**Background**

A rural parcel operator serves farms and islands from vans. One pilot drives to the last good road, sets up the aircraft and flies the final leg. The operator needs an electric quadcopter delivery drone that one person can unload, open out, fly and pack away again.

**Goals**

- Carry 5 kg in the operator's standard carton, 260 × 230 × 190 mm, and release it on command.
- Weigh 23 kg with batteries and without the parcel.
- Hover with the parcel for 30 minutes, on 3 kW.
- Lift at least twice the loaded weight at full throttle, for gusts and quick recovery.
- Fold by hand and without tools into a van bay 850 mm long, 800 mm wide and 850 mm high, standing on its own feet.
- Change batteries in the field without tools.

**Constraints**

- The vans' chargers serve lithium packs of 53.2 V nominal.
- It works from -10 to 40 °C in rain, to IP43.
- It lands on rough grass with the carton still on, which must stay 100 mm clear of the ground. Landing shocks reach 2 g.
- 60 aircraft a year.
- This is a premium working tool. Flight time and reliability come before price, but tooling must suit the small number.
- The maker is a small aircraft builder with machining, sheet-metal and tube work, welding, plastics forming, printing and finishing. Its suppliers offer castings, forgings, extrusions, mouldings, rubber parts, circuit boards, motors and batteries. It does no composite lay-up.

**Design reasoning**

## What the brief fixes

I size for the mass I expect to reach, an estimated 25.9 kg plus the 5 kg parcel. That is 303 N, or 76 N per rotor. Full throttle should give about 210 N per rotor. With a quarter more for gusts, each arm must carry 260 N at its tip. A 2 g landing puts 606 N on the feet.

## Four choices that set the layout

| Choice | Taken | Rejected, and why |
|---|---|---|
| Propeller | 914 mm, folding | 762 mm: hover power goes as 1/diameter, so 20% more |
| Folding | Arms drop 90° | Arms swung level: each reaches 537 mm from its pin, but nose and tail pins are 424 mm apart, so the two arms on one side collide |
| Arm latch | Over-centre lever | Threaded collar: slower, and half tightened it looks shut |
| Parcel release | Sliding pin in a fork | Hook on the servo: its gears would carry the parcel |

Dropping the arms sets the height. The fold pins lie 566 mm above the ground, so the lamp at the end of a folded arm hangs 29 mm clear. Rotor axes are 1,520 mm apart on the diagonal. The closest neighbours are 1,046 mm apart, which leaves 132 mm between discs.

## Power for half an hour

Four discs cover 2.62 m². Ideal hover power is 303 N × √(303 / (2 × 1.225 × 2.62)) = 2.1 kW. With 70% rotor and 86% drive efficiency, the battery gives 3.46 kW, or 65 A.

Each rotor then needs about 3.0 N m at 2,400 rpm. A direct-drive outrunner rated 4 N m, with 10 N m peak, does this without a gearbox. At 4,000 rpm the torque rises to 3.0 × (4,000/2,400)² = 8.3 N m. That draws about 76 A, inside the controller's 80 A limit. Two 6001 bearings carry the shaft.

Two 14-cell packs of 16 Ah hold 1.70 kWh. They slide in side by side from the open tail of the bay, each under its own strap. Their 200 A plugs are also the main switch.

## An arm that folds but flies as if solid

The fold pin lies below the tube and the stop above it, so thrust closes the joint. At 260 N the moment about the pin is 260 × 0.48 = 125 N m. Over the 51 mm between pin and stop this is 2.4 kN. With the latch's 1 kN of preload the 5 mm pin carries 2.7 kN, or 68 MPa in double shear. Bending governs: 2.7 kN × (12 + 2 × 9) mm / 8 = 10 N m, or over 800 MPa. Unhardened 420 stainless yields near 350 MPa, so this pin must be hardened or thickened before release, as must the lever's pins, at about 510 MPa.

The latch has to hold the arm's weight on the ground, about 150 N in the link and twice that in a 2 g landing. The link pin lies 0.9 mm past centre, and a sprung catch holds the lever down. The arm butts on a stop screw over a peelable shim, which takes up play and wear. A dropped arm lands on a polyurethane buffer, so lever and link take none of the blow.

The tubes are 40 × 1.5 mm. The worst bare section is where the root tube enters its outer clamp: 260 × 0.544 = 141 N m, or 84 MPa, where 6061-T6 yields at 276. A 30 mm tube of the same wall would bend 2.5 times as far.

Two clamps hold each root between plates 50 mm apart. The plates take the moment as 260 × 0.55 / 0.05 = 2.9 kN of shear. Spigots in reamed holes carry it in bearing, so it doesn't depend on screw friction.

## Letting go of 5 kg

The parcel hangs by an eye on a 6 mm pin held in both cheeks of the fork. The pin rubs on the eye and in the fork, so drawing it takes 2 × 50 N × 0.3 = 30 N. On a 12 mm crank this takes about 0.4 N m, against 0.7 N m rated. Shut, crank and rod stand at dead centre, so a swinging parcel can't work the pin back.

## Materials and processes at 60 a year

| Pieces | Material | Process |
|---|---|---|
| Frame plates, bay walls and floor | Aluminium 6061-T6 | Laser-cut |
| Hinge halves, lever, link, propeller hub and bar | Aluminium 7075-T6 | Turned and milled |
| Root clamps, controller case and lid, motor base, rotor bell | Aluminium 6061-T6 | Turned or milled |
| Motor mount | Aluminium 6063-T6 | Extruded, then bored and milled |
| Arm tubes, skids | Aluminium 6061-T6 | Sawn and drilled |
| Battery cradles | Aluminium 5052-H32 | Laser-cut and bent |
| Canopy | ASA | Vacuum formed |
| Rotor ring | Mild steel S235 | Turned from tube |
| Shafts, pivot sleeves | Stainless steel 303 | Turned |
| Lamp cap | PETG | Printed |
| Seals and pads | Foam | Laser-cut |

Only the canopy and the mount's section need a mould or die of their own. Forming asks for 3° of draft and rounded edges on the canopy. Most milled pockets keep corner radii of about 4 mm, for an 8 mm cutter.

We lay up no composites, so plates, arm tubes and skids are aluminium. The lower plate alone weighs 0.123 m² × 2.5 mm × 2,700 kg/m³ = 0.83 kg, where carbon laminate of that thickness would weigh about 0.5 kg. The leg struts are bought as carbon tube, cut and drilled. Blades, motor kits, controllers, packs, servo and radios are also bought.

## Wires through a hinge, rain on a deck

Each arm's two supply wires and throttle lead run inside the tube in one sleeve. A coil beyond the hinge gives the slack that folding draws. Foam bungs close both tubes there. A foam strip bridges the slot between lower plate and canopy, and gaskets close the controller cases.

## Building and servicing it

Motors, pods and arms are built on the bench. The lower plate takes its clamp halves, bay walls, leg sockets, rim seal and power board. The roots, bay floor and legs follow, then the arms are pinned on and plugged in while the deck is open. The upper plate locates the clamp caps by their spigots, and the clamp screws are tightened through it. The canopy lifts off after four screws, with its aerial leads in loops. A propeller comes off with four screws.

## Check against the brief

| Target | Verdict |
|---|---|
| 5 kg in the standard carton, released on command | Met: 50 N hangs on the pin, not on the servo, which draws it with 0.4 of its 0.7 N m |
| 23 kg | Missed: estimated 25.9 kg, to be weighed |
| Hover on 3 kW | Missed: 3.46 kW |
| 30 minutes with the parcel | Missed: 1.70 / 3.46 = 29.5 minutes to flat packs, with no reserve |
| Twice the loaded weight | 4 × 210 / 303 = 2.8 by calculation; to be tested |
| Van bay, 850 × 800 × 850 mm | Met: about 725 × 690 × 755 mm |
| Unloaded and packed by one person | Not shown: 17.3 kg with the packs out; grips and reach have to be worked out |
| Fold and change batteries without tools | Met: levers, foam blade holders, straps and plugs |
| 53.2 V packs | Met: 14 cells × 3.8 V |
| Carton 100 mm clear | Met at rest: about 125 mm, or 118 with the foot foam crushed. Missed if the carton also swings 23° on landing: 94 mm, so the struts must grow or the swing be stopped |
| 2 g landing | To be tested: struts see about 53 MPa if all four share, twice that on two |
| IP43, -10 to 40 °C | IP4X missed as drawn: its 1 mm wire enters the motors' vents and the open bay, so windings and packs must be sealed in themselves. Rain, heat and cold are to be tested; the packs' capacity in the cold is still to be worked out |
| Cost | Not costed |

The mass causes the misses in weight, power and flight time. At 28 kg loaded, the same sum gives 3.0 kW and 34 minutes, only 4 of them reserve. That leaves no power in hand, so a hover test must confirm it. Carbon plates and arm tubes from a supplier are the first remedy, and save about 1 kg of the 2.9 kg excess, but a load test must first prove the laminate at its pegs and spigots. The rest must come from lighter packs of equal energy and current; if none can be had, would the operator take a heavier aircraft with a shorter hover?

Other points stay open. Held in flight only by the grip of their sockets, the legs of one side, 0.4 kg with their skid, could fall on someone if both socket screws worked slack. So a 3 mm spring pin crosses each strut at both ends, 12 mm in, and is driven home once the clamps are tight. The landing test must prove the drilled carbon. Each hinge shim must be peeled to fit. Like most quadcopters, this one can't fly on after losing a rotor. It needs a parachute that fires by itself and stops the other rotors; its weight adds to the excess. This need is missed: the parachute's size, its seat, the way of its lines past the rotors and the path of its opening pull into the frame have still to be worked out. Near the ground it can't open in time, so people must stay clear of take-off and landing.

The model below has no parachute, carbon plates, carbon arm tubes or lighter packs yet. I won't release it until the parachute is in, the hinge pins, carton clearance, sealing and handling are put right, the weight is settled with the operator and the tests above are passed.

design.py (build123d, millimetres) builds the pieces and their assembly, and ends with product, the parts list, where each made piece names the folder of its shop programs. Its other words: bodies: what moves as one, the first standing still; joins: how the copies of a body hold; joints: a tree, each at 0 in the pose drawn; stops: copies that meet at the end of a range; loops: pins that close a linkage; springs: their two ends; cables: drawn only; order: each copy with the way it comes from, and how far; show: about six seconds of the product at work; bends: pressed aside as the other moves; carries: the load of its use; yearly: how many are made in a year; spec: the ratings, loads, sizes and flows of such a product; drives: what moves each axis; tools: tool points with their payload; balances: it walks, flies, swims or balances. Part 1 of 4:

FILE: design.py
"""Delivery quadcopter for 5 kg parcels: four folding arms, four direct-drive rotors, a battery bay and a pin release.

The nose is toward -x. Sizes along an arm are counted from the point where its axis crosses the aircraft's centre line.
"""

from functools import cache
from math import acos, atan2, copysign, cos, degrees, hypot, radians, sin, tan

from build123d import *


# Arms, in the order nose left, tail left, tail right, nose right
ARM_ANGLES = (225, 315, 45, 135)
ARM_X, ARM_Z = 28, 595
SPIN = (-1, 1, -1, 1)  # 1 is anticlockwise from above
TUBE_D, TUBE_WALL = 40, 1.5  # precision tube, ground outside to h9
BOND = 0.3  # the play of a tube that is glued into a closed bore
TUBE_SEAT_D, ROOT_SEAT_D = TUBE_D + 0.1, TUBE_D + BOND
SLEEVE_D = 46
ROOT_TUBE_FROM, ROOT_TUBE_TO = 106, 246
ARM_TUBE_FROM, ARM_TUBE_TO = 272, 757
CLAMP_STATIONS = (116, 190)
MAST_AT, HINGE_AT, ROTOR_AT = 237, 266, 740
HOLDER_AT, HOLDER_SIDES = (560, 548, 478, 565), (0, 180, 0, 0)
PARKED = (0, 0, 0, 10)  # how far each stowed propeller is turned off its arm
SLIT, LEAD_IN = 1.5, 0.5

# Screws by thread: pitch, clearance hole, cap head, button head and its height, key
PITCH = {2.5: 0.45, 3: 0.5, 4: 0.7, 5: 0.8, 6: 1}
CLEAR = {2.5: 2.9, 3: 3.4, 4: 4.5, 5: 5.5, 6: 6.4}
CAP_HEAD = {3: 5.5, 4: 7, 5: 8.5, 6: 10}
BUTTON_HEAD = {2.5: (4.7, 1.5), 3: (5.7, 1.65), 4: (7.6, 2.2), 5: (9.5, 2.75)}
KEY = {3: 2.5, 4: 3, 5: 4, 6: 5}
PEG_HOLE = {3: 3.2, 4: 4.2}  # in a tube that a screw's tip pegs
PEG_L, PEG_TIP = {3: 4, 4: 8}, TUBE_D / 2 - TUBE_WALL + 0.2  # tight on their seats, an arm's pegs end inside its wall, clear of the leads
DOG_SCREW, DOG, DOG_HOLE = (4, 5), (2.5, 1.25), 2.7  # a pod's peg and its point, diameter and length; its shoulder seats on the tube

# Centre frame
DECK_GAP = 50
LOWER_T, UPPER_T = 2.5, 1.5
DECK_Z = ARM_Z - DECK_GAP / 2
BELLY_Z = DECK_Z - LOWER_T
UPPER_Z = DECK_Z + DECK_GAP
TOP_Z = UPPER_Z + UPPER_T
LOWER_PLAN = ((189, 66, 8), (202, 89, 8), (202, 114, 8), (144, 172, 8), (67, 172, 8), (45, 158, 8))
UPPER_PLAN = ((168, 70, 10), (194, 114, 4), (142, 166, 4), (100, 140, 10), (60, 148, 10))
UPPER_WINDOW, UPPER_WINDOW_X = (34, 78), 81  # the windows leave a web of 40 in line with each arm
CLAMP_W, CLAMP_T, CLAMP_SCREW_Y, CLAMP_GAP = 62, 12, 25.5, 1
CLAMP_SEAT_D, CLAMP_SEAT_Z, DECK_SCREW_Y = 8, 12, 16
CLAMP_THREAD, DECK_THREAD = 10, (7.5, 9)  # a pair is the depth of the thread and of its drill
# Each half of a root clamp stands with a spigot in a reamed hole of its plate. An arm's two spigots bear its 2.9 kN of shear with 105 MPa in the
# upper plate; the screws hold the plates down, and their grip takes the 0.25 kN that the arm's weight puts the other way.
SPIGOT_D, SPIGOT_PLAY, SPIGOT_H, SPIGOT_LEAD = 10, 0.04, PEG_TIP + PEG_L[4] - DECK_GAP / 2, 0.3
KEY_HOLE = 4.5  # the clamp screws are tightened through the upper plate, once it has set the caps
SIDE_WINDOW, SIDE_WINDOW_Y, FUSE_WINDOW, FUSE_WINDOW_Y = (62, 28), 71, (46, 30), 55
LEAD_HOLES = ((6, -129), (-168, -85))
GROMMET_HOLE, MAIN_HOLE, MAIN_HOLE_X = 12, 32, 106  # the battery leads pass with their lugs on
MAIN_LEAD_D, MAIN_LEADS_Y = 6, (3.6, 10.8)  # minus and plus of a pack, in the grommet

# Canopy
CANOPY_WALL, CANOPY_DRAFT = 2, 3
CANOPY_RIM_Z, CANOPY_TOP_Z = 568, 669
CANOPY_PLAN = ((194, 65), (207, 88), (207, 116), (146, 177), (66, 177), (44, 163))
ROOF_HALF_X, ROOF_HALF_Y, ROOF_SLOPE, END_SLOPE = 166, 75, 23, 45
RECESS_Z, RECESS_SLOPE = 648.5, 66
RECESS_PLAN = ((103, 86), (128, 135))
CANOPY_EDGE_R = 3  # inside
ARM_NOTCH_D, TAIL_SLIT = 50, (3, 14)
CANOPY_POST = RECESS_Z - CANOPY_WALL - TOP_Z
CANOPY_SCREWS = [(x, y) for x in (-95, 95) for y in (-114, 114)]
WHIP_Y, WHIP_L, WHIP_D, SMA_HOLE = 110, 103, 9.5, 6.5

# Seals of body and arms, all of closed-cell EPDM; the grommets are packed with sealant round their leads, which is not drawn
RIM_SEAL_T, RIM_SEAL_LAP, RIM_SEAL_BITE = 3, 5, 1.1  # its lap on the lower plate, and how far the canopy's wall squeezes its 4.1 of overhang
ARM_SEAL_D, ARM_SEAL_BORE, ARM_SEAL_T, ARM_SEAL_AT = ARM_NOTCH_D + 1.5, SLEEVE_D - 0.5, 6, 202.7  # it fills the notch, and butts on the lower plate's edge
LOOM_D, BUNG_D, BUNG_BORE, BUNG_T = 11, 39, 10, 10

# Arm hinge: x runs along the arm from the base's butting face, z is up from the tube's axis
FOLD, BUFFER_GIVE, OVER_CENTRE = 90, 13, 0.05  # the arm hangs on its buffer, can sink so far into it, and is sprung up so far as the link passes centre
KNEE_FOLD, KNEE_END, LEVER_SWING = 129.6, 158.4, (-51.4, 40.5)  # knee and lever turn so far meanwhile
FOLD_PIN, LEVER_PIN, LINK_PIN, KNEE_PIN = (-5.5, -28.5), (-6, 31), (5.5, 33.1), (51.6, 37)  # LINK_PIN lies past centre
FOLD_PIN_D, TOGGLE_PIN_D, PIN_PLAY = 5, 4, 0.04
SLIP = 0.03  # bushes and dowels go into the 7075 eyes with retaining compound, for a press would crack them in the weather
LINK_EYE_D = TOGGLE_PIN_D + SLIP
STOP_Z, STOP_WELL, STOP_THREAD, STOP_D = 22.5, (9, 6), (8.5, 10), 5
BUTT_GAP = 0.4  # the stop screw's head stands so far proud of the base, and the sleeve butts on it alone
STOP_SHIM_T = STOP_WELL[1] + BUTT_GAP - STOP_D
BUSH_D, BUSH_L = 7, 10
COLLAR_W, COLLAR_TOP, COLLAR_SIDE, COLLAR_FLAT = 48, 21, 10.5, 14.5
BASE_COLLAR_L, SLEEVE_COLLAR_L, SLEEVE_L = 19.5, 13, 63
BASE_L = HINGE_AT - CLAMP_STATIONS[1] - CLAMP_T / 2
WIRE_BORE = 32
EAR_W, EAR_R, TONGUE_W, TONGUE_R = 30, 5.5, 12, 7
TONGUE_SLOT_X = FOLD_PIN[0] - TONGUE_R - 1
HORN_Z, HORN_W, LIP_L = -49, 13, 2  # the ears run down into a horn that backs the buffer, and ends in a lip
BUFFER_L, BUFFER_T, BUFFER_R, HEEL = 9, 6, 1.7, (2, 18)  # the heel is the flat that lands on the buffer, from x to x
HEEL_DROP = FOLD_PIN[0] - TONGUE_SLOT_X - BUFFER_T
HEEL_Z = FOLD_PIN[1] - HEEL_DROP
LIP_X = FOLD_PIN[0] - HEEL_DROP / cos(radians(BUFFER_GIVE)) - (FOLD_PIN[1] - HORN_Z) * tan(radians(BUFFER_GIVE))
LUG_W, LUG_R, LUG_FOOT, RIB_W, RIB_Z, LINK_R = 18, 5, 24, 9, 27.5, 5
SIDE_PLAY = 0.2
HINGE_PINCH, PINCH_LUG = [(x, -30) for x in (46, 56)], (41, -34)
HINGE_SAW = (50, 44, -43)  # the slit's radius comes from its saw: diameter, and x and z of its last centre
CROSS_SCREW_X, ROOT_SCREW_X, PEG_SEAT = 42, -66, (6, PEG_TIP + PEG_L[3])  # the spot face of either: its diameter and its y
LEVER_W, LEVER_L, LEVER_TOP, LEVER_ROOF = 26, 76, 13.8, 11.3
HANDLE_W, HANDLE_L, HANDLE_R, HANDLE_BLEND, LEVER_WINDOW = 42, 12, 3, 4.2, 7
FORK_DEPTH, LINK_NOTCH = 12, (11, 8, 2.2)  # the notch clears the collar while the buffer gives: its station, radius and depth
LINK_HOLLOW = (14, 13, 4.5)  # room for a fingertip when the arm is folded: its distance from the knee, radius and depth
CATCH_PIN, CATCH_PIN_D, CATCH_PIN_L, CATCH_EYE_D, CATCH_T = (51, 27), 3, 8, 3.1, 2.5
CATCH_SLOT_W, CATCH_SLOT_X, CATCH_FLOOR, KNEE_SAW = 3, 43.5, 23.5, (32, 11)  # the saw's diameter, and its centre beyond the knee
CATCH_TURN = degrees(atan2(CATCH_PIN[1] - CATCH_FLOOR, SLEEVE_L - CATCH_PIN[0]))
CATCH_SPRING, CATCH_SPRING_D, CATCH_WIRE, CATCH_SPRING_L, CATCH_POCKET_D = (58.5, 22), 3.6, 0.4, 7.5, 4

# Pod: x runs along the arm from the rotor's axis
MOUNT_FROM, MOUNT_TO = -58, 38
BARREL_D, SADDLE_W, SADDLE_T = 45.6, 53, 6
FIN_W, FIN_Z, FIN_FROM, FIN_TO = 14, -36, -53, 13
MOUNT_PINCH = [(x, -29.5) for x in (-48, -20, 8)]
MOUNT_SAW = (50, 8, -43)
MOUNT_BORE, TUBE_STOP = 38.2, ARM_TUBE_TO - ROTOR_AT  # the extrusion's own bore stays as a shoulder
POD_SCREWS = [(x, y) for x in (-34, 12) for y in (-22, 22)]  # a key passes the tube
WINDOW_W, WINDOW_FLOOR = 9, 17
POD_PEGS_X, LAMP_SCREW_X = (-21, -3), 28
POD_WIRE_X, POD_WIRE_D, LEAD_SLEEVE_L = 24, 14, 7  # beyond the ends of tube and controller
CASE_FROM, CASE_TO, CASE_W, CASE_H, CASE_WALL, CASE_R = -88, 38, 56, 19, 3, 4
CASE_Z = SLEEVE_D / 2
CASE_GROOVES, CASE_GROOVE_W, CASE_GROOVE_DEPTH = [3 + 2.5 * i for i in range(6)], 1.2, 0.8
CASE_SAW, CASE_SAW_TO = 32, 26  # the grooves run out short of the outer end: their saw's diameter, and its last centre
LID_T, HOOD_H, HOOD_W, HOOD_SLOPE = 6, 17, 52, 8.5
LID_Z = CASE_Z + CASE_H
LID_SCREWS, LID_THREAD = [(-83, y) for y in (-23, 23)], (8, 10)
HOOD_SCREWS, HOOD_SEAT = [(-64, y) for y in (-22, 22)], (6.5, 9)  # the seat's diameter and its z
HOOD_R, HOOD_MOUTH = 55, (25, 2.5, 8, 5)  # the mouth that faces the motor: its cutter's diameter, depth, z and height
HOOD_GROOVES, HOOD_GROOVE_W, HOOD_GROOVE_DEPTH = [4.6 * i for i in range(-3, 4)], 2.5, 2
HOOD_POCKET, HOOD_POCKET_X, HOOD_POCKET_H = (20, 29), -70, 12.5
CASE_BOSS_Y, CASE_BOSS_W = 16.5, 11
GASKET_T, GASKET_ROOM = 2, 1.4  # closed-cell EPDM, squeezed 30%
GASKET_W, GASKET_GROOVE_W, GASKET_AT = 1.8, 2, 1.2  # the lid's, and how far its middle lies outside the case's pocket
CONTROLLER_FROM, CONTROLLER_TO, CONTROLLER_PADS_X = -82, 14, -12
BOARD_PINS, BOARD_PIN, BOARD_EYE_D = [(-56, 0), (10, 0)], (3, 2.5), 3.2  # they place the controller within 0.1
PHASE_X, PHASE_PLUG, PHASE_FLANGE, PHASE_FLOAT = -39, (22, 8), (30, 16, 1.5), 0.5
PHASE_SOCKET, PHASE_SOCKET_H, PHASE_GRIP = (26, 12), 12, 8
SCREW_SEAL = (4.1, 7.2, 1)
END_POCKET = (12, 4.5)  # under the rotor's end screw
LAMP_D, LAMP_L, LAMP_SPIGOT_L, LAMP_BOARD_D, LAMP_BOARD_Z = 48, 20, 14, 34, -6
LAMP_PLUG_Y = -6  # on the back of the lamp board
SEAL_BORE, SEAL_CORD, SEAL_Z, SEAL_GROOVE_W = 37, 2, -3.6, 2.8  # the O-ring is squeezed 22%
BOARD_T = 1.6

# Motor: z is up from the lid
MOTOR_Z = LID_Z + LID_T
MOTOR_D, RING_BORE, RING_FROM, RING_TO = 104, 101, 5.5, 29
FLANGE_D, FLANGE_T, FLANGE_RIM = 100, 3, (96, 4.5)
PILOT_D, PILOT_H = 34, 1.5
SCALLOPS, SCALLOP_R, SCALLOP_AT = 12, 10, 58.5
STATOR_D, STATOR_BORE, STATOR_FROM, STATOR_TO, SLOTS, POLES = 96, 56, 7.5, 25.5, 36, 42
BEARING_BORE, BEARING_D, BEARING_W = 12, 28, 8  # 6001
BEARINGS_Z = (0, RING_TO - BEARING_W)
WAVE_D, WAVE_BORE, WAVE_T, WAVE_H = 27.6, 23, 0.3, 1.4  # at its working height it preloads both bearings with 40 N
SPACER_BORE, SPACER_L = BEARING_BORE + 0.1, BEARINGS_Z[1] - BEARINGS_Z[0] - BEARING_W
TOWER_D, TOWER_BORE, WELL_D, WELL_Z = 34, 24, 52, 14
MOTOR_SCREWS = [(x, y) for x in (-18.5, 18.5) for y in (-10.5, 10.5)]
BASE_VENT_R, BASE_VENT_W, BASE_VENT_ARC, BASE_VENTS = 39, 11, 30, 6
BELL_SPIGOT, BELL_RIM_Z, BELL_TOP, BELL_SEAT_D = 3.3, 37.5, 40, 46
BELL_BORE, BELL_ROOF, BELL_HUB_D, BELL_HUB_Z, BELL_NOSE_D = 97, 36, 40, 31, 15
VENTS, VENT_R, VENT_AT, VENT_FROM, VENT_H = 16, 8, 55, 31, 4  # a disc cutter leaves their ends square
SHAFT_HEAD_D, SHAFT_HEAD_H, SHAFT_END, SHAFT_THREAD = 16, 3, BEARINGS_Z[0] + 0.2, (11, 14)
PRESS, RING_PRESS = 0.04, 0.09  # the ring goes on with retaining compound, for the cold loosens it by 0.03
RACE_D, FLOAT_D = BEARING_D - 0.01, BEARING_D + 0.02  # the lower bearing is pressed into an M7 seat, the upper slides in a G7
DRUM_D = STATOR_BORE - 0.1  # the stator is bonded on

# Propeller
HUB_Z = MOTOR_Z + BELL_TOP
PIVOT_Y, ROOT_R, ROOT_T, NECK_L = 35, 14, 12, 14
HUB_T, HUB_GAP, BAR_T, BAR_FLANGE = 10, 14, 6, 3.5
BAR_RIB_W, BAR_SLOPE = 15, 2
HUB_SCREWS = [(x, y) for x in (-11.5, 11.5) for y in (-7, 7)]
PIVOT_D, PIVOT_BORE, PIVOT_SEAT, EYE_D = 10, 6.2, 2, 12  # the sleeve stands in hub and bar, so that both take the blade's pull
WASHER_D, WASHER_T, WASHER_RECESS = 20, 1.5, 1
DISC_BORE, DISC_T, DISC_H = 10.2, 0.8, 1.35  # drawn free; the bar squeezes it to 1, and it clamps the root with 550 N
BLADE_Z = HUB_Z + HUB_T + WASHER_T - WASHER_RECESS + ROOT_T / 2
STOW = 3.2  # the stowed blades lean in by this angle
SPREAD = 90 + STOW
EDGE_LAND, EDGE_BULGE = 0.7, 0.08
# from the pivot: station, chord, thickness, pitch angle, height of the edges
BLADE_ROWS = ((NECK_L, 2 * ROOT_R, ROOT_T, 0, ROOT_T), (22, 28.5, 11.7, 1.5, 10.5), (35, 33, 10.4, 9, 6), (53, 43, 8.8, 18, 2.2),
              *[(*row, EDGE_LAND) for row in ((74, 55, 7.7, 22), (100, 63, 7.1, 21), (130, 62, 6.7, 19), (170, 56, 6.1, 16.5), (220, 49, 5.3, 14),
                                              (280, 40, 4.4, 12), (340, 31, 3.4, 10.5), (390, 23, 2.5, 9.5), (422, 17, 2, 9))])
HOLDER_T, HOLDER_W, HOLDER_TOP, HOLDER_WINDOW = 20, 114, 133, (98, 32)

# Landing gear
LEG_X, LEG_Y, LEG_SPLAY = 58, 150, 14.5
STRUT_D, SKID_D, LEG_WALL, SKID_L = 20, 22, 1.5, 546
STRUT_SEAT_D, SKID_SEAT_D = STRUT_D + 0.1, SKID_D + BOND
FOOT_D, FOOT_BORE, FOOT_L = 36, SKID_D - 1.5, 92
LEG_L = (BELLY_Z - FOOT_D / 2) / cos(radians(LEG_SPLAY))
SOCKET_W, SOCKET_L, SOCKET_FLOOR, SOCKET_RIM = 25, 46, 16, (27, 3)
SOCKET_SCREWS = [(x, y) for x in (-7, 7) for y in (-21, 6)]
RIB_WEB, RIB_FLANGE, RIB_FOOT, RIB_HEAD, RIB_SCREWS_Y = 6, 3, (-26, 11), -3, (-21, -8)
RIB_TOE_R = 5  # it leaves the rim seal room
SOCKET_PINCH, SOCKET_SAW = (14.5, -35), (50, 25, -28)  # the slit runs on into the seat's floor, so that 2.5 N m on the screw shut the socket on its strut
TEE_W, TEE_D, TEE_H, TEE_FLOOR, TEE_EAR = 26, 29, 44, 13, (21, 11, 20)
STRUT_L, SOCKET_THREAD = LEG_L - SOCKET_FLOOR - TEE_FLOOR, (9, 10.5)
STRUT_PIN_D, STRUT_PIN_L, STRUT_PIN_AT = 3, 24, 12  # a spring pin crosses each strut so far from either end, and keeps it in if its clamp works slack
STRUT_PIN_SEAT_D = STRUT_PIN_D - 0.02
TEE_PINCH = [(-16.5, z) for z in (27, 38)]
TEE_SAW, TEE_SCREWS_X = (40, -28, 34), (-8, 8)

# Masts
MAST_CLAMP_W, MAST_CLAMP_R, MAST_EAR, MAST_SCREW_Y, MAST_FOOT = 18, 26.5, (35.5, 7), 31.5, 29
MAST_D, MAST_WALL, MAST_L, MAST_SPIGOT = 14, 1.5, 68, 8
MAST_SPIGOT_D = MAST_D - 2 * MAST_WALL - 0.1
SEAT_D, SEAT_T, SEAT_HUB = 50, 3, 3
BAND_Z, BAND_W, BAND_T, PUCK_LEAD_D = 58, 25, 0.8, 3  # the tape that holds the puck's lead to its mast
PUCK_LEAD_X = -(MAST_D + PUCK_LEAD_D) / 2
PUCK_D, PUCK_H = 57, 22

# Battery bay
BAY_X, BAY_Y, BAY_H, WALL_T, FLOOR_T = 145, 118, 155, 1.2, 2
FLOOR_Z = BELLY_Z - BAY_H
FLOOR_PLAN = ((BAY_X + 1, 120, 4), (93, 146, 8), (60, 146, 8), (27, 128, 8))
POST, WIDE_POST, POST_THREAD = 10, 20, (12, 14)
POST_Y = BAY_Y - WALL_T - POST / 2
POSTS = [(POST / 2 - BAY_X, -POST_Y), (POST / 2 - BAY_X, POST_Y), (-24, 0), (24, 0)]
WIDE_POSTS = [(BAY_X - WIDE_POST / 2, y) for y in (-POST_Y, POST_Y, 0)]
POST_SCREWS_Z, FRONT_SCREWS_Z = (48, 84), (24, 130)
WIDE_POST_SCREWS = [(5, 30), (5, 48), (5, 84), (5, 102), (-5, 48), (-5, 84)]
FLOOR_WINDOW, FLOOR_WINDOWS = (88, 46), ((-51, 0), (51, 0))  # under each pack
MAIN_PLUG = (36, 16)
PACK, PACK_X, PACK_Y, PAD_T, LINER_T = (240, 78, 118), -5, 63, 5, 3  # the pad keeps the pack off the screws' heads
PACK_HANDLE, PACK_SIDE_Y = (28, 12, 72), 26  # the handle stands outboard of the strap and the leads inboard
CRADLE_W, CRADLE_H, CRADLE_T, CRADLE_R, CRADLE_STOP = PACK[1] + 2 * LINER_T + 1, 30, 1.2, 1.5, (15, 35)  # the stop's width: from y, to y
CRADLE_SCREWS = [(x, y) for x in (-108, 108) for y in (-33, 33)]
STOP_PAD, RAIL_PAD, RAIL_PAD_X, LINER_Z = (18, 24), (200, 24), -10, 19
PACK_Z = CRADLE_T + PAD_T
STRAP_W, STRAP_T, STRAP_SLOT = 25, 1.5, 4
BRACKET_FROM, BRACKET_TO, BRACKET_W, BRACKET_T, BRACKET_DROP = -272, -152, 96, 2, 40
BRACKET_RIB, BRACKET_RIB_FROM, BRACKET_RIB_L = 4, -247, 90
BRACKET_POSTS = [(x, y) for x in (-180, -159) for y in (-38, 38)]
RANGER_X, RANGER_SCREWS = -231, [(x, y) for x in (-14, 14) for y in (-14, 14)]

# Release: z is up from the underside of the floor
RELEASE_Z = FLOOR_Z - FLOOR_T
BOLT_Z, BOLT_D, BOLT_TIP, BOLT_CONE, BOLT_HEAD = -20, 6, -10.3, 4, (10, 21, 33)
FORK_GAP, FORK_W, FORK_ENDS, RELEASE_T, RELEASE_H = 6.4, 30, (-11, 20.5), 6, 30
GUIDES, GUIDE_D, GUIDE_L = [(x, BOLT_Z + 8.5) for x in (-10, 10)], 4, 20
GUIDE_SEAT_D, STRAP_WAY = GUIDE_D - 0.02, (STRAP_W + 5, 2)
WRIST_Y, CRANK_R, ROD_L, ROD_X, ROD_T, ROD_EYE_D = 28, 12, 30, 3, 2.5, 4.1
SHOULDER_L, SHOULDER_THREAD = 3, 4
SERVO_Y = WRIST_Y + ROD_L + CRANK_R
SERVO_CASE, SERVO_MID, SERVO_HOLES, SERVO_HORN_Z = (40.4, 20), 10.1, (49.5, 10), 16.6  # standard servo case
SERVO_X = ROD_X - SERVO_HORN_Z
SERVO_SCREWS = [(SERVO_Y + SERVO_MID + a * SERVO_HOLES[0] / 2, BOLT_Z + b * SERVO_HOLES[1] / 2) for a in (-1, 1) for b in (-1, 1)]
RELEASE_TURN = 90
BOLT_STROKE = CRANK_R + ROD_L - (ROD_L ** 2 - CRANK_R ** 2) ** 0.5  # the tip ends 1 behind the near cheek
PARCEL, PARCEL_TOP = (230, 260, 190), 315
HANGER_T, HANGER_W, HANGER_FOOT, HANGER_EYE_D, HANGER_R = 2, 70, 90, 10, 11
TAPE_W, TAPE_T = 48, 0.4
HANGER_EYE_Z = RELEASE_Z + BOLT_Z + (BOLT_D - PIN_PLAY - HANGER_EYE_D) / 2 - PARCEL_TOP

# Electrics under the canopy
PDB_LIFT, PDB_T = 8, 2
PDB_Z = DECK_Z + PDB_LIFT
PDB_PLAN = ((84, 15), (44, 55))
PDB_SCREWS = [(x, y) for x in (-32, 32) for y in (-48, 48)]  # their pillars go on up, and keep the upper plate from buckling
PILLAR_L, PILLAR_THREAD = DECK_GAP - PDB_LIFT - PDB_T, 6
STANDOFF_AF, STANDOFF_THREAD = 5.5, 8  # stock M3 hexagon standoffs
TERMINAL, TERMINAL_X, PLUS_Y, MINUS_Y, PDB_SENSE = (16, 16, 12), -4, 33, 11, (14, -50)
TERMINALS = [(TERMINAL_X, y) for y in (-PLUS_Y, -MINUS_Y, MINUS_Y, PLUS_Y)]
TERMINAL_PINS, TERMINAL_HOLE = [(2.54 * (i - 2.5), 2.54 * (j - 2.5)) for i in range(6) for j in range(6)], 1.5
LUG_T, LUG_L, LUG_TUBE, LUG_PALM = 2, 20.5, 6.8, 11
BOOT_WALL, BOOT_GRIP, BOOT_ROOM = 1.2, 0.3, 20  # the room reaches to the top of the terminal's screw
XT90_AT, XT90_PINS = 30, 10.9
TRAY, TRAY_T, TRAY_LIFT = (104, 76), 1.5, 10
DAMPERS, DAMPER_HOLE = [(x, y) for x in (-42, 42) for y in (-30, 30)], 6
AUTOPILOT, RADIO, REGULATOR = (94, 44, 24), (44, 70, 18), (46, 26, 12)
AUTOPILOT_Z = TOP_Z + TRAY_LIFT + TRAY_T
RADIO_X = 132
REGULATOR_PADS = ((-19, 50), (19, 50), (-19, -50))
REGULATORS = ((-36, 100), (36, 100), (-30, -100))

ON = (Align.CENTER, Align.CENTER, Align.MIN)
UNDER = (Align.CENTER, Align.CENTER, Align.MAX)
ARMS = [Pos(copysign(ARM_X, cos(radians(a))), 0, ARM_Z) * Rot(0, 0, a) for a in ARM_ANGLES]
SIDE = Plane((0, 0, 0), x_dir=(1, 0, 0), z_dir=(0, -1, 0))  # sketches in x and z


def spot(place, x=0, y=0, z=0):
    """Where a point of a placed frame lies."""
    return tuple((place * Pos(x, y, z)).position)


def aim(point, way):
    """A frame at the point, with its z along the way."""
    return Location(Plane(point, z_dir=way))


CLAMP_SCREWS = [spot(arm, x, y)[:2] for arm in ARMS for x in CLAMP_STATIONS for y in (-CLAMP_SCREW_Y, CLAMP_SCREW_Y)]
SPIGOTS = [spot(arm, x)[:2] for arm in ARMS for x in CLAMP_STATIONS]
DECK_SCREWS = [spot(arm, x, y)[:2] for arm in ARMS for x in CLAMP_STATIONS for y in (-DECK_SCREW_Y, DECK_SCREW_Y)]
LEG_TOPS = [Pos(x, y, BELLY_Z) * Rot(0, 0, 180 * (y < 0)) for y in (-LEG_Y, LEG_Y) for x in (-LEG_X, LEG_X)]
LEG_SCREWS = [spot(top, x, y)[:2] for top in LEG_TOPS for x, y in SOCKET_SCREWS]
RIB_SCREWS = [spot(top, 0, y)[:2] for top in LEG_TOPS for y in RIB_SCREWS_Y]


def outline(*corners):
    """A face through corners (x, y), each rounded by its third number if it has one."""
    runs = []
    for before, corner, after in zip(corners[-1:] + corners[:-1], corners, corners[1:] + corners[:1]):
        here = Vector(corner[:2])
        if len(corner) == 2:
            runs.append([here])
            continue
        a, b = (Vector(before[:2]) - here).normalized(), (Vector(after[:2]) - here).normalized()
        half, r = acos(a.dot(b)) / 2, corner[2]
        runs.append([here + a * (r / tan(half)), here + (a + b).normalized() * (r / sin(half) - r), here + b * (r / tan(half))])
    edges = []
    for run, following in zip(runs, runs[1:] + runs[:1]):
        if len(run) == 3:
            edges.append(Edge.make_three_point_arc(*run))
        edges.append(Edge.make_line(run[-1], following[0]))
    face = Face(Wire(edges))
    return face if face.normal_at().Z > 0 else -face


def both_sides(*half):
    """The corners of an outline that is symmetric about its upright axis."""
    return [*half, *[(-c[0], *c[1:]) for c in reversed(half)]]


def all_round(*quarter):
    """The corners of an outline that is symmetric about both axes."""
    return both_sides(*[(c[0], -c[1], *c[2:]) for c in reversed(quarter)], *quarter)


def touch(point, centre, r, hand):
    """Where a line from the point touches the circle; hand 1 leaves the circle on its left."""
    dx, dy = point[0] - centre[0], point[1] - centre[1]
    angle = atan2(dy, dx) + hand * acos(r / hypot(dx, dy))
    return centre[0] + r * cos(angle), centre[1] + r * sin(angle)


def peak(a, b, centre, r):
    """The rounded corner of an outline that runs from a, anticlockwise round the circle, to b."""
    p, q = Vector(touch(a, centre, r, 1)), Vector(touch(b, centre, r, -1))
    u, v = p - Vector(a), q - Vector(b)
    corner = Vector(a) + u * ((Vector(b) - Vector(a)).cross(v).Z / u.cross(v).Z)
    return corner.X, corner.Y, r


def turned(*corners):
    """A solid of revolution about z, from corners (radius, z)."""
    with BuildPart() as body:
        revolve(Plane.XZ * outline(*corners), Axis.Z)
    return body.part


def tapped(d, point, way, depth, drilled=None):
    """A tapped hole into the face at the point: thread, and beyond it the core hole with its drill point."""
    core = (d - PITCH[d]) / 2
    end = [(core, depth), (core, drilled), (0, drilled + core * tan(radians(20)))] if drilled else [(0, depth)]
    return aim(point, way) * turned((0, -1), (d / 2, -1), (d / 2, depth), *end)


def bored(d, point, way, depth):
    return Solid.make_cylinder(d / 2, depth, Plane(point, z_dir=way))


def seat(d, mouth, way, depth):
    """A bore with a lead-in chamfer at its mouth."""
    return aim(mouth, way) * turned((0, 0), (d / 2 + LEAD_IN, 0), (d / 2, LEAD_IN), (d / 2, depth), (0, depth))


def tube(d, wall, length):
    with BuildPart() as length_of_tube:
        with BuildSketch():
            Circle(d / 2)
            Circle(d / 2 - wall, mode=Mode.SUBTRACT)
        extrude(amount=length)
    return length_of_tube.part


def saw_cut(saw, run):
    """The sketch of a slit: a saw of that diameter, fed in along the run up to its last centre."""
    d, x, y = saw
    with BuildSketch() as slit:
        with Locations((x + run[0] / 2, y + run[1] / 2)):
            SlotCenterToCenter(hypot(*run), d, rotation=degrees(atan2(run[1], run[0])))
    return slit.sketch


# ---------------------------------------------------------------- Standard parts


@cache
def make_cap_screw(d, length):
    """ISO 4762."""
    r = CAP_HEAD[d] / 2
    with BuildPart() as screw:
        add(turned((0, -length), (0.38 * d, -length), (d / 2, 0.12 * d - length), (d / 2, 0), (r, 0), (r, 0.9 * d), (0.9 * r, d), (0, d)))
        with BuildSketch(Plane.XY.offset(d)):
            RegularPolygon(KEY[d] / 2, 6, major_radius=False)
        extrude(amount=-0.55 * d, mode=Mode.SUBTRACT)
    return screw.part


@cache
def make_button_screw(d, length):
    """ISO 7380."""
    r, h = BUTTON_HEAD[d][0] / 2, BUTTON_HEAD[d][1]
    with BuildPart() as screw:
        add(turned((0, -length), (0.38 * d, -length), (d / 2, 0.12 * d - length), (d / 2, 0), (r, 0), (r, 0.15 * h), (0.9 * r, 0.4 * h), (0.5 * r, h), (0, h)))
        with BuildSketch(Plane.XY.offset(h)):
            RegularPolygon((d + 1) / 4, 6, major_radius=False)
        extrude(amount=-0.6 * h, mode=Mode.SUBTRACT)
    return screw.part


@cache
def make_dog_screw():
    """ISO 4028; its shoulder lies on z = 0."""
    (d, length), (point, reach) = DOG_SCREW, DOG
    with BuildPart() as screw:
        add(turned((0, -reach), (point / 2, -reach), (point / 2, 0), (0.42 * d, 0), (d / 2, 0.08 * d), (d / 2, length - reach), (0, length - reach)))
        with BuildSketch(Plane.XY.offset(length - reach)):
            RegularPolygon(d / 4, 6, major_radius=False)
        extrude(amount=-1.5, mode=Mode.SUBTRACT)
    return screw.part


@cache
def make_lock_nut():
    """ISO 10511, M3."""
    with BuildPart() as nut:
        add(standoff_hexagon(2.4))
        with Locations((0, 0, 2.4)):
            Cone(2.6, 2.2, 1.6, align=ON)
        Cylinder(1.5, 4, align=ON, mode=Mode.SUBTRACT)
    return nut.part


@cache
def make_shoulder_screw():
    shoulder, tip = SHOULDER_L, -SHOULDER_THREAD
    with BuildPart() as screw:
        add(turned((0, tip), (1.5, tip), (1.5, 0), (2, 0), (2, shoulder), (3.5, shoulder), (3.5, shoulder + 3), (0, shoulder + 3)))
        with BuildSketch(Plane.XY.offset(shoulder + 3)):
            RegularPolygon(1, 6, major_radius=False)
        extrude(amount=-1.5, mode=Mode.SUBTRACT)
    return screw.part


def make_washer(bore, d, t):
    return tube(d, (d - bore) / 2, t)


def make_e_clip(groove, d, t):
    """DIN 6799."""
    with BuildPart() as clip:
        with BuildSketch():
            Circle(d / 2)
            Circle(groove / 2, mode=Mode.SUBTRACT)
            with Locations((d / 2, 0)):
                Rectangle(d, 0.84 * groove, mode=Mode.SUBTRACT)
        extrude(amount=t)
    return clip.part


def make_dowel(d, length):
    """ISO 8734."""
    return turned((0, 0), (0.4 * d, 0), (d / 2, 0.4), (d / 2, length - 0.4), (0.4 * d, length), (0, length))


@cache
def standoff_hexagon(length):
    """The body of an M3 standoff, 5.5 across flats; its turned ends cut the hexagon's corners."""
    with BuildPart() as body:
        Cylinder(0.59 * STANDOFF_AF, length, align=ON)
        chamfer(body.edges().filter_by(GeomType.CIRCLE), 0.08 * STANDOFF_AF)
        with BuildSketch():
            RegularPolygon(STANDOFF_AF / 2, 6, major_radius=False, rotation=30)
        extrude(amount=length, mode=Mode.INTERSECT)
    return body.part


@cache
def make_standoff(length):
    depth = min(STANDOFF_THREAD, length / 2)
    with BuildPart() as standoff:
        add(standoff_hexagon(length))
        with Locations((0, 0, 0), (0, 0, length - depth)):
            Cylinder(1.5, depth, align=ON, mode=Mode.SUBTRACT)
    return standoff.part


@cache
def make_deck_pillar():
    undercut = 1.5 * PITCH[3]
    with BuildPart() as pillar:
        add(standoff_hexagon(PILLAR_L))
        with Locations((0, 0, PILLAR_L)):
            Cylinder(1.5, PILLAR_THREAD, align=UNDER, mode=Mode.SUBTRACT)
        Cylinder(1.5 - 0.65 * PITCH[3], undercut, align=UNDER)
        with Locations((0, 0, -undercut)):
            Cylinder(1.5, PILLAR_THREAD - undercut, align=UNDER)
        chamfer(pillar.edges().group_by(Axis.Z)[0], 0.6 * PITCH[3])
    return pillar.part


@cache
def make_inner_ring():
    return make_washer(BEARING_BORE, 17.1, BEARING_W)


@cache
def make_outer_ring():
    r, w = BEARING_D / 2, BEARING_W
    return turned((8.6, 0.3), (11.7, 0.3), (11.7, 0), (r, 0), (r, w), (11.7, w), (11.7, w - 0.3), (8.6, w - 0.3))


@cache
def make_bearing_spring():
    """A washer of three waves."""
    wave, turns = (WAVE_H - WAVE_T) / 2, [radians(10 * i) for i in range(36)]
    rims = [Edge.make_spline([(d / 2 * cos(a), d / 2 * sin(a), wave + wave * cos(3 * a)) for a in turns], periodic=True) for d in (WAVE_BORE, WAVE_D)]
    with BuildPart() as washer:
        extrude(Face.make_surface_from_curves(*rims), amount=WAVE_T, dir=(0, 0, 1))
    return washer.part


@cache
def make_o_ring():
    with BuildPart() as ring:
        Torus((SEAL_BORE + SEAL_CORD) / 2, SEAL_CORD / 2)
    return ring.part


@cache
def make_grommet(hole):
    r = hole / 2
    return turned((r - 2, -LOWER_T - 2), (r, -LOWER_T - 2), (r + 0.8, -LOWER_T - 1), (r + 0.8, -LOWER_T), (r, -LOWER_T), (r, 0), (r + 2.5, 0), (r + 2.5, 2), (r - 2, 2))


def make_main_grommet():
    """It opens along its row of holes, and shuts round the battery leads."""
    with BuildPart() as grommet:
        add(make_grommet(MAIN_HOLE))
        Cylinder(MAIN_HOLE / 2 - 1, LOWER_T, align=UNDER)
        with Locations(*[(0, s * y) for s in (-1, 1) for y in MAIN_LEADS_Y]):
            Hole(MAIN_LEAD_D / 2 + 0.1)
    return grommet.part


# ---------------------------------------------------------------- Centre frame and canopy


def make_lower_plate(spigot=SPIGOT_D):
    with BuildPart() as plate:
        with BuildSketch():
            add(outline(*all_round(*LOWER_PLAN)))
            with Locations(*SPIGOTS):
                Circle(spigot / 2, mode=Mode.SUBTRACT)
            with Locations(*CLAMP_SCREWS, *LEG_SCREWS, *POSTS, *WIDE_POSTS):
                Circle(CLEAR[4] / 2, mode=Mode.SUBTRACT)
            with Locations(*PDB_SCREWS, *BRACKET_POSTS):
                Circle(CLEAR[3] / 2, mode=Mode.SUBTRACT)
            with Locations(*LEAD_HOLES):
                Circle(GROMMET_HOLE / 2, mode=Mode.SUBTRACT)
            with Locations((MAIN_HOLE_X, 0)):
                Circle(MAIN_HOLE / 2, mode=Mode.SUBTRACT)
        extrude(amount=LOWER_T)
    return plate.part


def make_upper_plate(spigot=SPIGOT_D):
    with BuildPart() as plate:
        with BuildSketch():
            add(outline(*all_round(*UPPER_PLAN)))
            with Locations(*SPIGOTS):
                Circle(spigot / 2, mode=Mode.SUBTRACT)
            with Locations(*CLAMP_SCREWS):
                Circle(KEY_HOLE / 2, mode=Mode.SUBTRACT)
            with Locations(*DECK_SCREWS, *RIB_SCREWS, *PDB_SCREWS, *CANOPY_SCREWS):
                Circle(CLEAR[3] / 2, mode=Mode.SUBTRACT)
            with Locations(*DAMPERS):
                Circle(DAMPER_HOLE / 2, mode=Mode.SUBTRACT)
            with Locations((-UPPER_WINDOW_X, 0), (UPPER_WINDOW_X, 0)):
                RectangleRounded(*UPPER_WINDOW, 10, mode=Mode.SUBTRACT)
            with Locations((0, -SIDE_WINDOW_Y), (0, SIDE_WINDOW_Y)):
                RectangleRounded(*SIDE_WINDOW, 10, mode=Mode.SUBTRACT)
            with Locations((0, -FUSE_WINDOW_Y), (0, FUSE_WINDOW_Y)):
                RectangleRounded(*FUSE_WINDOW, 8, mode=Mode.SUBTRACT)
        extrude(amount=UPPER_T)
    return plate.part


def root_clamp_half():
    """Half a ring clamp, z from the tube's axis to its plate."""
    with BuildPart() as half:
        with BuildSketch(Plane.YZ):
            add(outline(*both_sides((CLAMP_W / 2, CLAMP_GAP / 2, 0.5), (CLAMP_W / 2, DECK_GAP / 2, 1))))
            Circle(TUBE_D / 2, mode=Mode.SUBTRACT)
        extrude(amount=CLAMP_T / 2, both=True)
        with Locations((0, 0, DECK_GAP / 2)):
            Cylinder((SPIGOT_D - SPIGOT_PLAY) / 2, SPIGOT_H, align=ON)
        chamfer(half.edges().group_by(Axis.Z)[-1], SPIGOT_LEAD)
    return half.part


@cache
def make_root_saddle():
    with BuildPart() as saddle:
        add(root_clamp_half())
        for y in (-CLAMP_SCREW_Y, CLAMP_SCREW_Y):
            add(tapped(4, (0, y, DECK_GAP / 2), (0, 0, -1), CLAMP_THREAD, 2 * CLAMP_THREAD), mode=Mode.SUBTRACT)
            add(tapped(4, (0, y, CLAMP_GAP / 2), (0, 0, 1), CLAMP_THREAD), mode=Mode.SUBTRACT)
    return saddle.part


@cache
def make_root_cap():
    """The inner cap of each arm takes a peg, which seats on the spigot and clocks the tube at its end, where it isn't bent."""
    top = DECK_GAP / 2
    with BuildPart() as cap:
        add(root_clamp_half())
        with Locations((0, 0, top)):
            Hole(2)
        with Locations((0, -CLAMP_SCREW_Y, top), (0, CLAMP_SCREW_Y, top)):
            CounterBoreHole(CLEAR[4] / 2, CLAMP_SEAT_D / 2, top - CLAMP_SEAT_Z)
        for y in (-DECK_SCREW_Y, DECK_SCREW_Y):
            add(tapped(3, (0, y, top), (0, 0, -1), *DECK_THREAD), mode=Mode.SUBTRACT)
    return cap.part


@cache
def make_root_tube():
    with BuildPart() as stub:
        add(tube(TUBE_D, TUBE_WALL, ROOT_TUBE_TO - ROOT_TUBE_FROM))
        add(bored(PEG_HOLE[3], (0, 0, HINGE_AT + ROOT_SCREW_X - ROOT_TUBE_FROM), (1, 0, 0), TUBE_D), mode=Mode.SUBTRACT)
        add(bored(PEG_HOLE[4], (0, 0, CLAMP_STATIONS[0] - ROOT_TUBE_FROM), (0, 1, 0), TUBE_D), mode=Mode.SUBTRACT)
    return stub.part


@cache
def make_arm_tube():
    """Its y is up and its x to the left of the arm. Its holes lie on the neutral axis, and set the rotor's axis square to the hinge."""
    with BuildPart() as arm:
        add(tube(TUBE_D, TUBE_WALL, ARM_TUBE_TO - ARM_TUBE_FROM))
        add(bored(PEG_HOLE[3], (0, 0, HINGE_AT + CROSS_SCREW_X - ARM_TUBE_FROM), (1, 0, 0), TUBE_D), mode=Mode.SUBTRACT)
        for x in POD_PEGS_X:
            add(bored(DOG_HOLE, (-TUBE_D, 0, ROTOR_AT + x - ARM_TUBE_FROM), (1, 0, 0), 2 * TUBE_D), mode=Mode.SUBTRACT)
    return arm.part


@cache
def canopy_form(inset, skirt=0):
    """The canopy as a solid, inset from its outer face, with z from the rim; the skirt carries the walls on below it."""
    top = CANOPY_TOP_Z - CANOPY_RIM_Z - inset
    floor = RECESS_Z - CANOPY_RIM_Z - inset
    draft = radians(CANOPY_DRAFT)

    def gable(half, slope):
        edge = half - inset * tan(radians(slope / 2))
        return outline(*both_sides((edge + (top + 50) / tan(radians(slope)), -50), (edge, top)))

    with BuildPart() as recess:
        for z in (floor, floor + 25):
            with BuildSketch(Plane.XY.offset(z)):
                grow = inset * tan(radians(RECESS_SLOPE / 2)) + (z - floor) / tan(radians(RECESS_SLOPE))
                add(outline(*both_sides((*RECESS_PLAN[0], 14), (*RECESS_PLAN[1], 4))))
                if grow:
                    offset(amount=grow)
        loft(ruled=True)
        fillet(recess.edges().group_by(Axis.Z)[0], 3 + inset)
    with BuildPart() as form:
        with BuildSketch(Plane.XY.offset(-skirt)):
            add(outline(*all_round(*CANOPY_PLAN)))
            if inset or skirt:
                offset(amount=skirt * tan(draft) - inset / cos(draft), kind=Kind.INTERSECTION)
        extrude(amount=top + skirt + 5, taper=CANOPY_DRAFT)
        extrude(Plane.YZ * gable(ROOF_HALF_Y, ROOF_SLOPE), 250, both=True, mode=Mode.INTERSECT)
        extrude(SIDE * gable(ROOF_HALF_X, END_SLOPE), 250, both=True, mode=Mode.INTERSECT)
        fillet(form.edges() - form.edges().group_by(Axis.Z)[0], CANOPY_EDGE_R + CANOPY_WALL - inset)
        with Locations(Rot(0, 0, 0), Rot(0, 0, 180)):
            add(recess.part, mode=Mode.SUBTRACT)
    return form.part


def make_canopy():
    with BuildPart() as canopy:
        add(canopy_form(0))
        add(canopy_form(CANOPY_WALL, 10), mode=Mode.SUBTRACT)
        for arm in ARMS:
            with BuildSketch(Plane(Pos(0, 0, -CANOPY_RIM_Z) * arm * Location(Plane.YZ.offset(CLAMP_STATIONS[1])))):
                with Locations((0, -20)):
                    SlotCenterToCenter(40, ARM_NOTCH_D, rotation=90)
            extrude(amount=30, mode=Mode.SUBTRACT)
        with Locations((CANOPY_PLAN[0][0], 0, 0)):
            Box(10, *TAIL_SLIT, align=ON, mode=Mode.SUBTRACT)
        with Locations(*CANOPY_SCREWS):
            Cylinder(CLEAR[3] / 2, 120, align=ON, mode=Mode.SUBTRACT)
        with Locations((0, -WHIP_Y), (0, WHIP_Y)):
            Cylinder(SMA_HOLE / 2, 120, align=ON, mode=Mode.SUBTRACT)
    return canopy.part


def make_rim_seal():
    """It sticks on the margin of the lower plate, and bridges the slot to the canopy's wall."""
    with BuildSketch() as inside:
        add(outline(*all_round(*LOWER_PLAN)))
        offset(amount=-RIM_SEAL_LAP)
    with BuildPart() as seal:
        with BuildSketch() as ring:
            add(outline(*all_round(*CANOPY_PLAN)))
            offset(amount=RIM_SEAL_BITE - CANOPY_WALL, kind=Kind.INTERSECTION)
            fillet(ring.vertices(), CANOPY_EDGE_R + RIM_SEAL_BITE)
            add(inside.sketch, mode=Mode.SUBTRACT)
            with Locations(*[Pos(0, 0, -BELLY_Z) * top for top in LEG_TOPS]):
                add(rib_foot(), mode=Mode.SUBTRACT)
            with Locations(*[arm * Pos(ARM_SEAL_AT + ARM_SEAL_T, 0, -ARM_Z) for arm in ARMS]):
                RectangleRounded(2 * ARM_SEAL_T, ARM_SEAL_D - 1, 0.5, mode=Mode.SUBTRACT)
        extrude(amount=RIM_SEAL_T)
    return seal.part


@cache
def make_arm_seal():
    """Its y is up."""
    r = ARM_SEAL_D / 2
    with BuildPart() as seal:
        with BuildSketch():
            Circle(r)
            add(outline(*both_sides((r, CANOPY_RIM_Z - ARM_Z, 1), (r, 0))))
            Circle(ARM_SEAL_BORE / 2, mode=Mode.SUBTRACT)
        extrude(amount=ARM_SEAL_T)
    return seal.part


@cache
def make_loom_bung():
    """One closes each tube at the hinge. The loom wears smooth heat-shrink tube there, and slides through the outer one as the arm folds."""
    return make_washer(BUNG_BORE, BUNG_D, BUNG_T)

def make_nose_bracket():
    w = BRACKET_W / 2
    with BuildPart() as bracket:
        with BuildSketch():
            add(outline((BRACKET_TO, -w, 4), (BRACKET_TO, w, 4), (BRACKET_FROM, w, 10), (BRACKET_FROM, -w, 10)))
            with Locations(*BRACKET_POSTS, *[(RANGER_X + x, y) for x, y in RANGER_SCREWS]):
                Circle(CLEAR[3] / 2, mode=Mode.SUBTRACT)
            with Locations((BRACKET_FROM + 9, 8 - w), (BRACKET_FROM + 9, w - 8)):
                Circle(3.5, mode=Mode.SUBTRACT)
            with Locations((RANGER_X - 10, 0)):
                with GridLocations(26, 54, 3, 2):
                    Circle(1.5, mode=Mode.SUBTRACT)
                add(outline((-6, 0, 0.5), (8, -10, 0.5), (8, -4), (36, -4, 1), (36, 4, 1), (8, 4), (8, 10, 0.5)), mode=Mode.SUBTRACT)  # points to the nose
        extrude(amount=BRACKET_T)
    return bracket.part


@cache
def make_bracket_rib():
    with BuildPart() as rib:
        Box(BRACKET_RIB, BRACKET_RIB, BRACKET_RIB_L, align=ON)
    return rib.part


def make_autopilot_tray():
    with BuildPart() as tray:
        with BuildSketch():
            RectangleRounded(*TRAY, 8)
            with Locations(*DAMPERS):
                Circle(DAMPER_HOLE / 2, mode=Mode.SUBTRACT)
        extrude(amount=TRAY_T)
    return tray.part


# ---------------------------------------------------------------- Masts


def mast_clamp_half(ear_hole):
    ear_y, ear_z = MAST_EAR
    with BuildPart() as half:
        with BuildSketch(Plane.YZ) as ring:
            Circle(MAST_CLAMP_R)
            Rectangle(2 * ear_y, 2 * ear_z)
            Rectangle(MAST_D + 2, 2 * MAST_FOOT)
            fillet(ring.vertices().filter_by(lambda v: abs(hypot(v.X, v.Y) - MAST_CLAMP_R) < 0.01), 3.2)
            Circle(SLEEVE_D / 2, mode=Mode.SUBTRACT)
            with Locations((0, CLAMP_GAP / 2)):
                Rectangle(100, 50, align=(Align.CENTER, Align.MIN), mode=Mode.INTERSECT)
        extrude(amount=MAST_CLAMP_W / 2, both=True)
        with Locations((0, -MAST_SCREW_Y, ear_z), (0, MAST_SCREW_Y, ear_z)):
            Hole(ear_hole / 2)
    return half.part


@cache
def make_mast_foot():
    with BuildPart() as foot:
        add(mast_clamp_half(CLEAR[3]))
        with Locations((0, 0, MAST_FOOT)):
            Cylinder(MAST_SPIGOT_D / 2, MAST_SPIGOT, align=ON)
    return foot.part


@cache
def make_mast_strap():
    with BuildPart() as strap:
        add(mast_clamp_half(3))
        with Locations((0, 0, MAST_FOOT)):
            Hole(2.5)  # M5 for an aerial
    return strap.part


@cache
def make_mast():
    return tube(MAST_D, MAST_WALL, MAST_L)


def make_mast_band():
    def hull(grow):
        r, small = MAST_D / 2 + grow, PUCK_LEAD_D / 2 + grow
        with BuildSketch() as round_both:
            Circle(r)
            with Locations((PUCK_LEAD_X, 0)):
                Circle(small)
            apex = (PUCK_LEAD_X * r / (r - small), 0)
            Polygon(*[touch(apex, centre, radius, hand) for centre, radius, hand in (
                ((0, 0), r, 1), ((0, 0), r, -1), ((PUCK_LEAD_X, 0), small, -1), ((PUCK_LEAD_X, 0), small, 1))], align=None)
        return round_both.sketch

    with BuildPart() as band:
        extrude(hull(BAND_T), BAND_W)
        extrude(hull(0), BAND_W, mode=Mode.SUBTRACT)
    return band.part


def mast_seat_profile():
    spigot, top = MAST_SPIGOT_D / 2, SEAT_HUB + SEAT_T
    return [(0, -MAST_SPIGOT), (spigot - 0.5, -MAST_SPIGOT), (spigot, 0.5 - MAST_SPIGOT), (spigot, 0), (MAST_D / 2, 0), (MAST_D / 2, SEAT_HUB, 1),
            (SEAT_D / 2, SEAT_HUB), (SEAT_D / 2, top - 0.5), (SEAT_D / 2 - 0.5, top), (0, top)]


@cache
def make_mast_seat():
    return turned(*mast_seat_profile())


# ---------------------------------------------------------------- Landing gear


@cache
def make_leg_socket():
    """Its z runs up the strut and its y outward; the slanted top bears on the lower plate."""
    lean, wall = tan(radians(LEG_SPLAY)), STRUT_D / 2 + 3
    side = outline((-30, 30 * lean), (-30, -9), (-wall, -20, 6.5), (-wall, -SOCKET_L), (19, -SOCKET_L), (19, -26), (wall, -16, 6.5), (wall, -wall * lean))
    with BuildPart() as socket:
        extrude(Plane.YZ * side, SOCKET_RIM[0] / 2, both=True)
        with Locations(*[(s * (SOCKET_W / 2 + 5), 0, SOCKET_RIM[1] - SOCKET_L) for s in (-1, 1)]):
            Box(10, 80, 80, align=ON, mode=Mode.SUBTRACT)
        add(seat(STRUT_SEAT_D, (0, 0, -SOCKET_L), (0, 0, 1), SOCKET_L - SOCKET_FLOOR), mode=Mode.SUBTRACT)
        extrude(Plane.YZ * saw_cut(SOCKET_SAW, (0, -40)), SLIT / 2, both=True, mode=Mode.SUBTRACT)
        add(bored(CLEAR[4], (0, *SOCKET_PINCH), (1, 0, 0), SOCKET_W), mode=Mode.SUBTRACT)
        add(bored(4, (0, *SOCKET_PINCH), (-1, 0, 0), SOCKET_W), mode=Mode.SUBTRACT)
        add(bored(STRUT_PIN_SEAT_D, (-SOCKET_W, 0, -SOCKET_FLOOR - STRUT_PIN_AT), (1, 0, 0), 2 * SOCKET_W), mode=Mode.SUBTRACT)
        for x, y in SOCKET_SCREWS:
            add(Rot(-LEG_SPLAY, 0, 0) * tapped(4, (x, y, 0), (0, 0, -1), *SOCKET_THREAD), mode=Mode.SUBTRACT)
    return socket.part


def rib_foot():
    (inner, outer), w = RIB_FOOT, SOCKET_W / 2
    return outline(*both_sides((w, inner), (w, outer, RIB_TOE_R)))


@cache
def make_leg_rib():
    """It stands on the lower plate over a leg socket, and shares the leg's bending between both plates."""
    inner, outer = RIB_FOOT
    with BuildPart() as rib:
        extrude(Plane.YZ * outline((inner, 0), (outer, 0), (outer, RIB_FLANGE), (RIB_HEAD, DECK_GAP), (inner, DECK_GAP)), RIB_WEB / 2, both=True)
        with BuildSketch():
            add(rib_foot())
            with Locations(*SOCKET_SCREWS):
                Circle(CLEAR[4] / 2, mode=Mode.SUBTRACT)
        extrude(amount=RIB_FLANGE)
        for y in RIB_SCREWS_Y:
            add(tapped(3, (0, y, DECK_GAP), (0, 0, -1), *DECK_THREAD), mode=Mode.SUBTRACT)
    return rib.part


@cache
def make_strut():
    """The cross pins pass its holes freely, and are tight in socket and tee."""
    with BuildPart() as strut:
        add(tube(STRUT_D, LEG_WALL, STRUT_L))
        add(bored(CLEAR[3], (0, -STRUT_D, STRUT_PIN_AT), (0, 1, 0), 2 * STRUT_D), mode=Mode.SUBTRACT)
        add(bored(CLEAR[3], (-STRUT_D, 0, STRUT_L - STRUT_PIN_AT), (1, 0, 0), 2 * STRUT_D), mode=Mode.SUBTRACT)
    return strut.part


@cache
def make_strut_pin():
    """ISO 8752, as it sits in its holes."""
    r, length = STRUT_PIN_D / 2, STRUT_PIN_L
    with BuildPart() as pin:
        add(turned((r - 0.6, 0), (r - 0.3, 0), (r, 0.4), (r, length - 0.4), (r - 0.3, length), (r - 0.6, length)))
        Box(STRUT_PIN_D, 0.5, 3 * length, align=(Align.MIN, Align.CENTER, Align.CENTER), mode=Mode.SUBTRACT)
    return pin.part


@cache
def make_skid_tee():
    """Its z runs up the strut from the axis of the skid."""
    reach, ear_w, ear_from = TEE_EAR
    with BuildPart() as tee:
        with BuildSketch(Plane.YZ):
            Circle(TEE_D / 2)
            Rectangle(TEE_D, ear_from - 4, align=(Align.CENTER, Align.MIN))
        extrude(amount=TEE_W / 2, both=True)
        with BuildSketch(Plane.XY.offset(ear_from - 4)) as boss:
            Circle(TEE_W / 2 - 0.3)
            Rectangle(reach, ear_w, align=(Align.MAX, Align.CENTER))
            fillet(boss.vertices().filter_by(lambda v: -reach + 1 < v.X < 0 and abs(v.Y) > 1), 4.2)
        extrude(amount=TEE_H - ear_from + 4)
        add(seat(SKID_SEAT_D, (TEE_W / 2, 0, 0), (-1, 0, 0), TEE_W), mode=Mode.SUBTRACT)
        add(seat(STRUT_SEAT_D, (0, 0, TEE_H), (0, 0, -1), TEE_H - TEE_FLOOR), mode=Mode.SUBTRACT)
        extrude(SIDE * saw_cut(TEE_SAW, (0, 40)), SLIT / 2, both=True, mode=Mode.SUBTRACT)
        for x, z in TEE_PINCH:
            add(bored(CLEAR[3], (x, 0, z), (0, -1, 0), TEE_D), mode=Mode.SUBTRACT)
            add(bored(3, (x, 0, z), (0, 1, 0), TEE_D), mode=Mode.SUBTRACT)
        for x in TEE_SCREWS_X:
            add(bored(3, (x, 0, 0), (0, -1, 0), TEE_D), mode=Mode.SUBTRACT)
        add(bored(STRUT_PIN_SEAT_D, (0, -TEE_D, TEE_FLOOR + STRUT_PIN_AT), (0, 1, 0), 2 * TEE_D), mode=Mode.SUBTRACT)
    return tee.part


@cache
def make_skid():
    with BuildPart() as skid:
        add(Location(Plane.YZ.offset(-SKID_L / 2)) * tube(SKID_D, LEG_WALL, SKID_L))
        for x in [leg + dx for leg in (-LEG_X, LEG_X) for dx in TEE_SCREWS_X]:
            add(bored(PEG_HOLE[3], (x, 0, 0), (0, -1, 0), SKID_D), mode=Mode.SUBTRACT)
    return skid.part


@cache
def make_foot_sleeve():
    return make_washer(FOOT_BORE, FOOT_D, FOOT_L)


# ---------------------------------------------------------------- Arm hinge
# The lever turns on the base and pushes the sleeve shut through the link. Shut, the link lies 0.9 past centre on its pad.
# The sleeve butts on the head of the stop screw, which is tight on a laminated shim. The shim comes 2 thick, with the head 1 proud, and is peeled
# until the handle shuts with 20 N. That is at about 1.57: the 0.17 over the drawn 1.4, where the pins lie centred, takes up their play and puts 1 kN
# on the link, against 150 N from the arm's weight. Wear is taken up by a shim that is peeled less.
# A sprung catch snaps over the knee pin and keeps the lever down; the fingertip that goes under the handle presses its tail.
# Folded, the sleeve's heel lands on the buffer, with the knee 50 degrees short of straight and 13 between the handle's tip and the link.
# An arm that is let fall spends its 10 J in the buffer, with 7 kN at the last, and the horn's lip ends the swing 13 degrees on, even if the buffer
# is lost. Lever and link carry none of it, and the handle's tip stays 9 from the link.

KNEE = (KNEE_PIN[0] - LEVER_PIN[0], KNEE_PIN[1] - LEVER_PIN[1])
LINK_L = hypot(KNEE_PIN[0] - LINK_PIN[0], KNEE_PIN[1] - LINK_PIN[1])
LINK_ANGLE = degrees(atan2(KNEE_PIN[1] - LINK_PIN[1], KNEE_PIN[0] - LINK_PIN[0]))


def collar(rib_w, *fin):
    """The eight-sided collar as seen along the arm, with a rib above it; the corners of one side of its fin lead up to it."""
    w = COLLAR_W / 2
    return outline(*both_sides(*fin, (w, -COLLAR_SIDE), (w, COLLAR_SIDE), (COLLAR_FLAT, COLLAR_TOP), (rib_w / 2, COLLAR_TOP, 4.2), (rib_w / 2, 45)))


def peg_seat(x):
    """The tapped hole and spot face for a button screw that pegs a tube from the left."""
    d, y = PEG_SEAT
    return aim((x, 0, 0), (0, 1, 0)) * turned((0, 0), (1.5, 0), (1.5, y), (d / 2, y), (d / 2, y + 1), (0, y + 1))
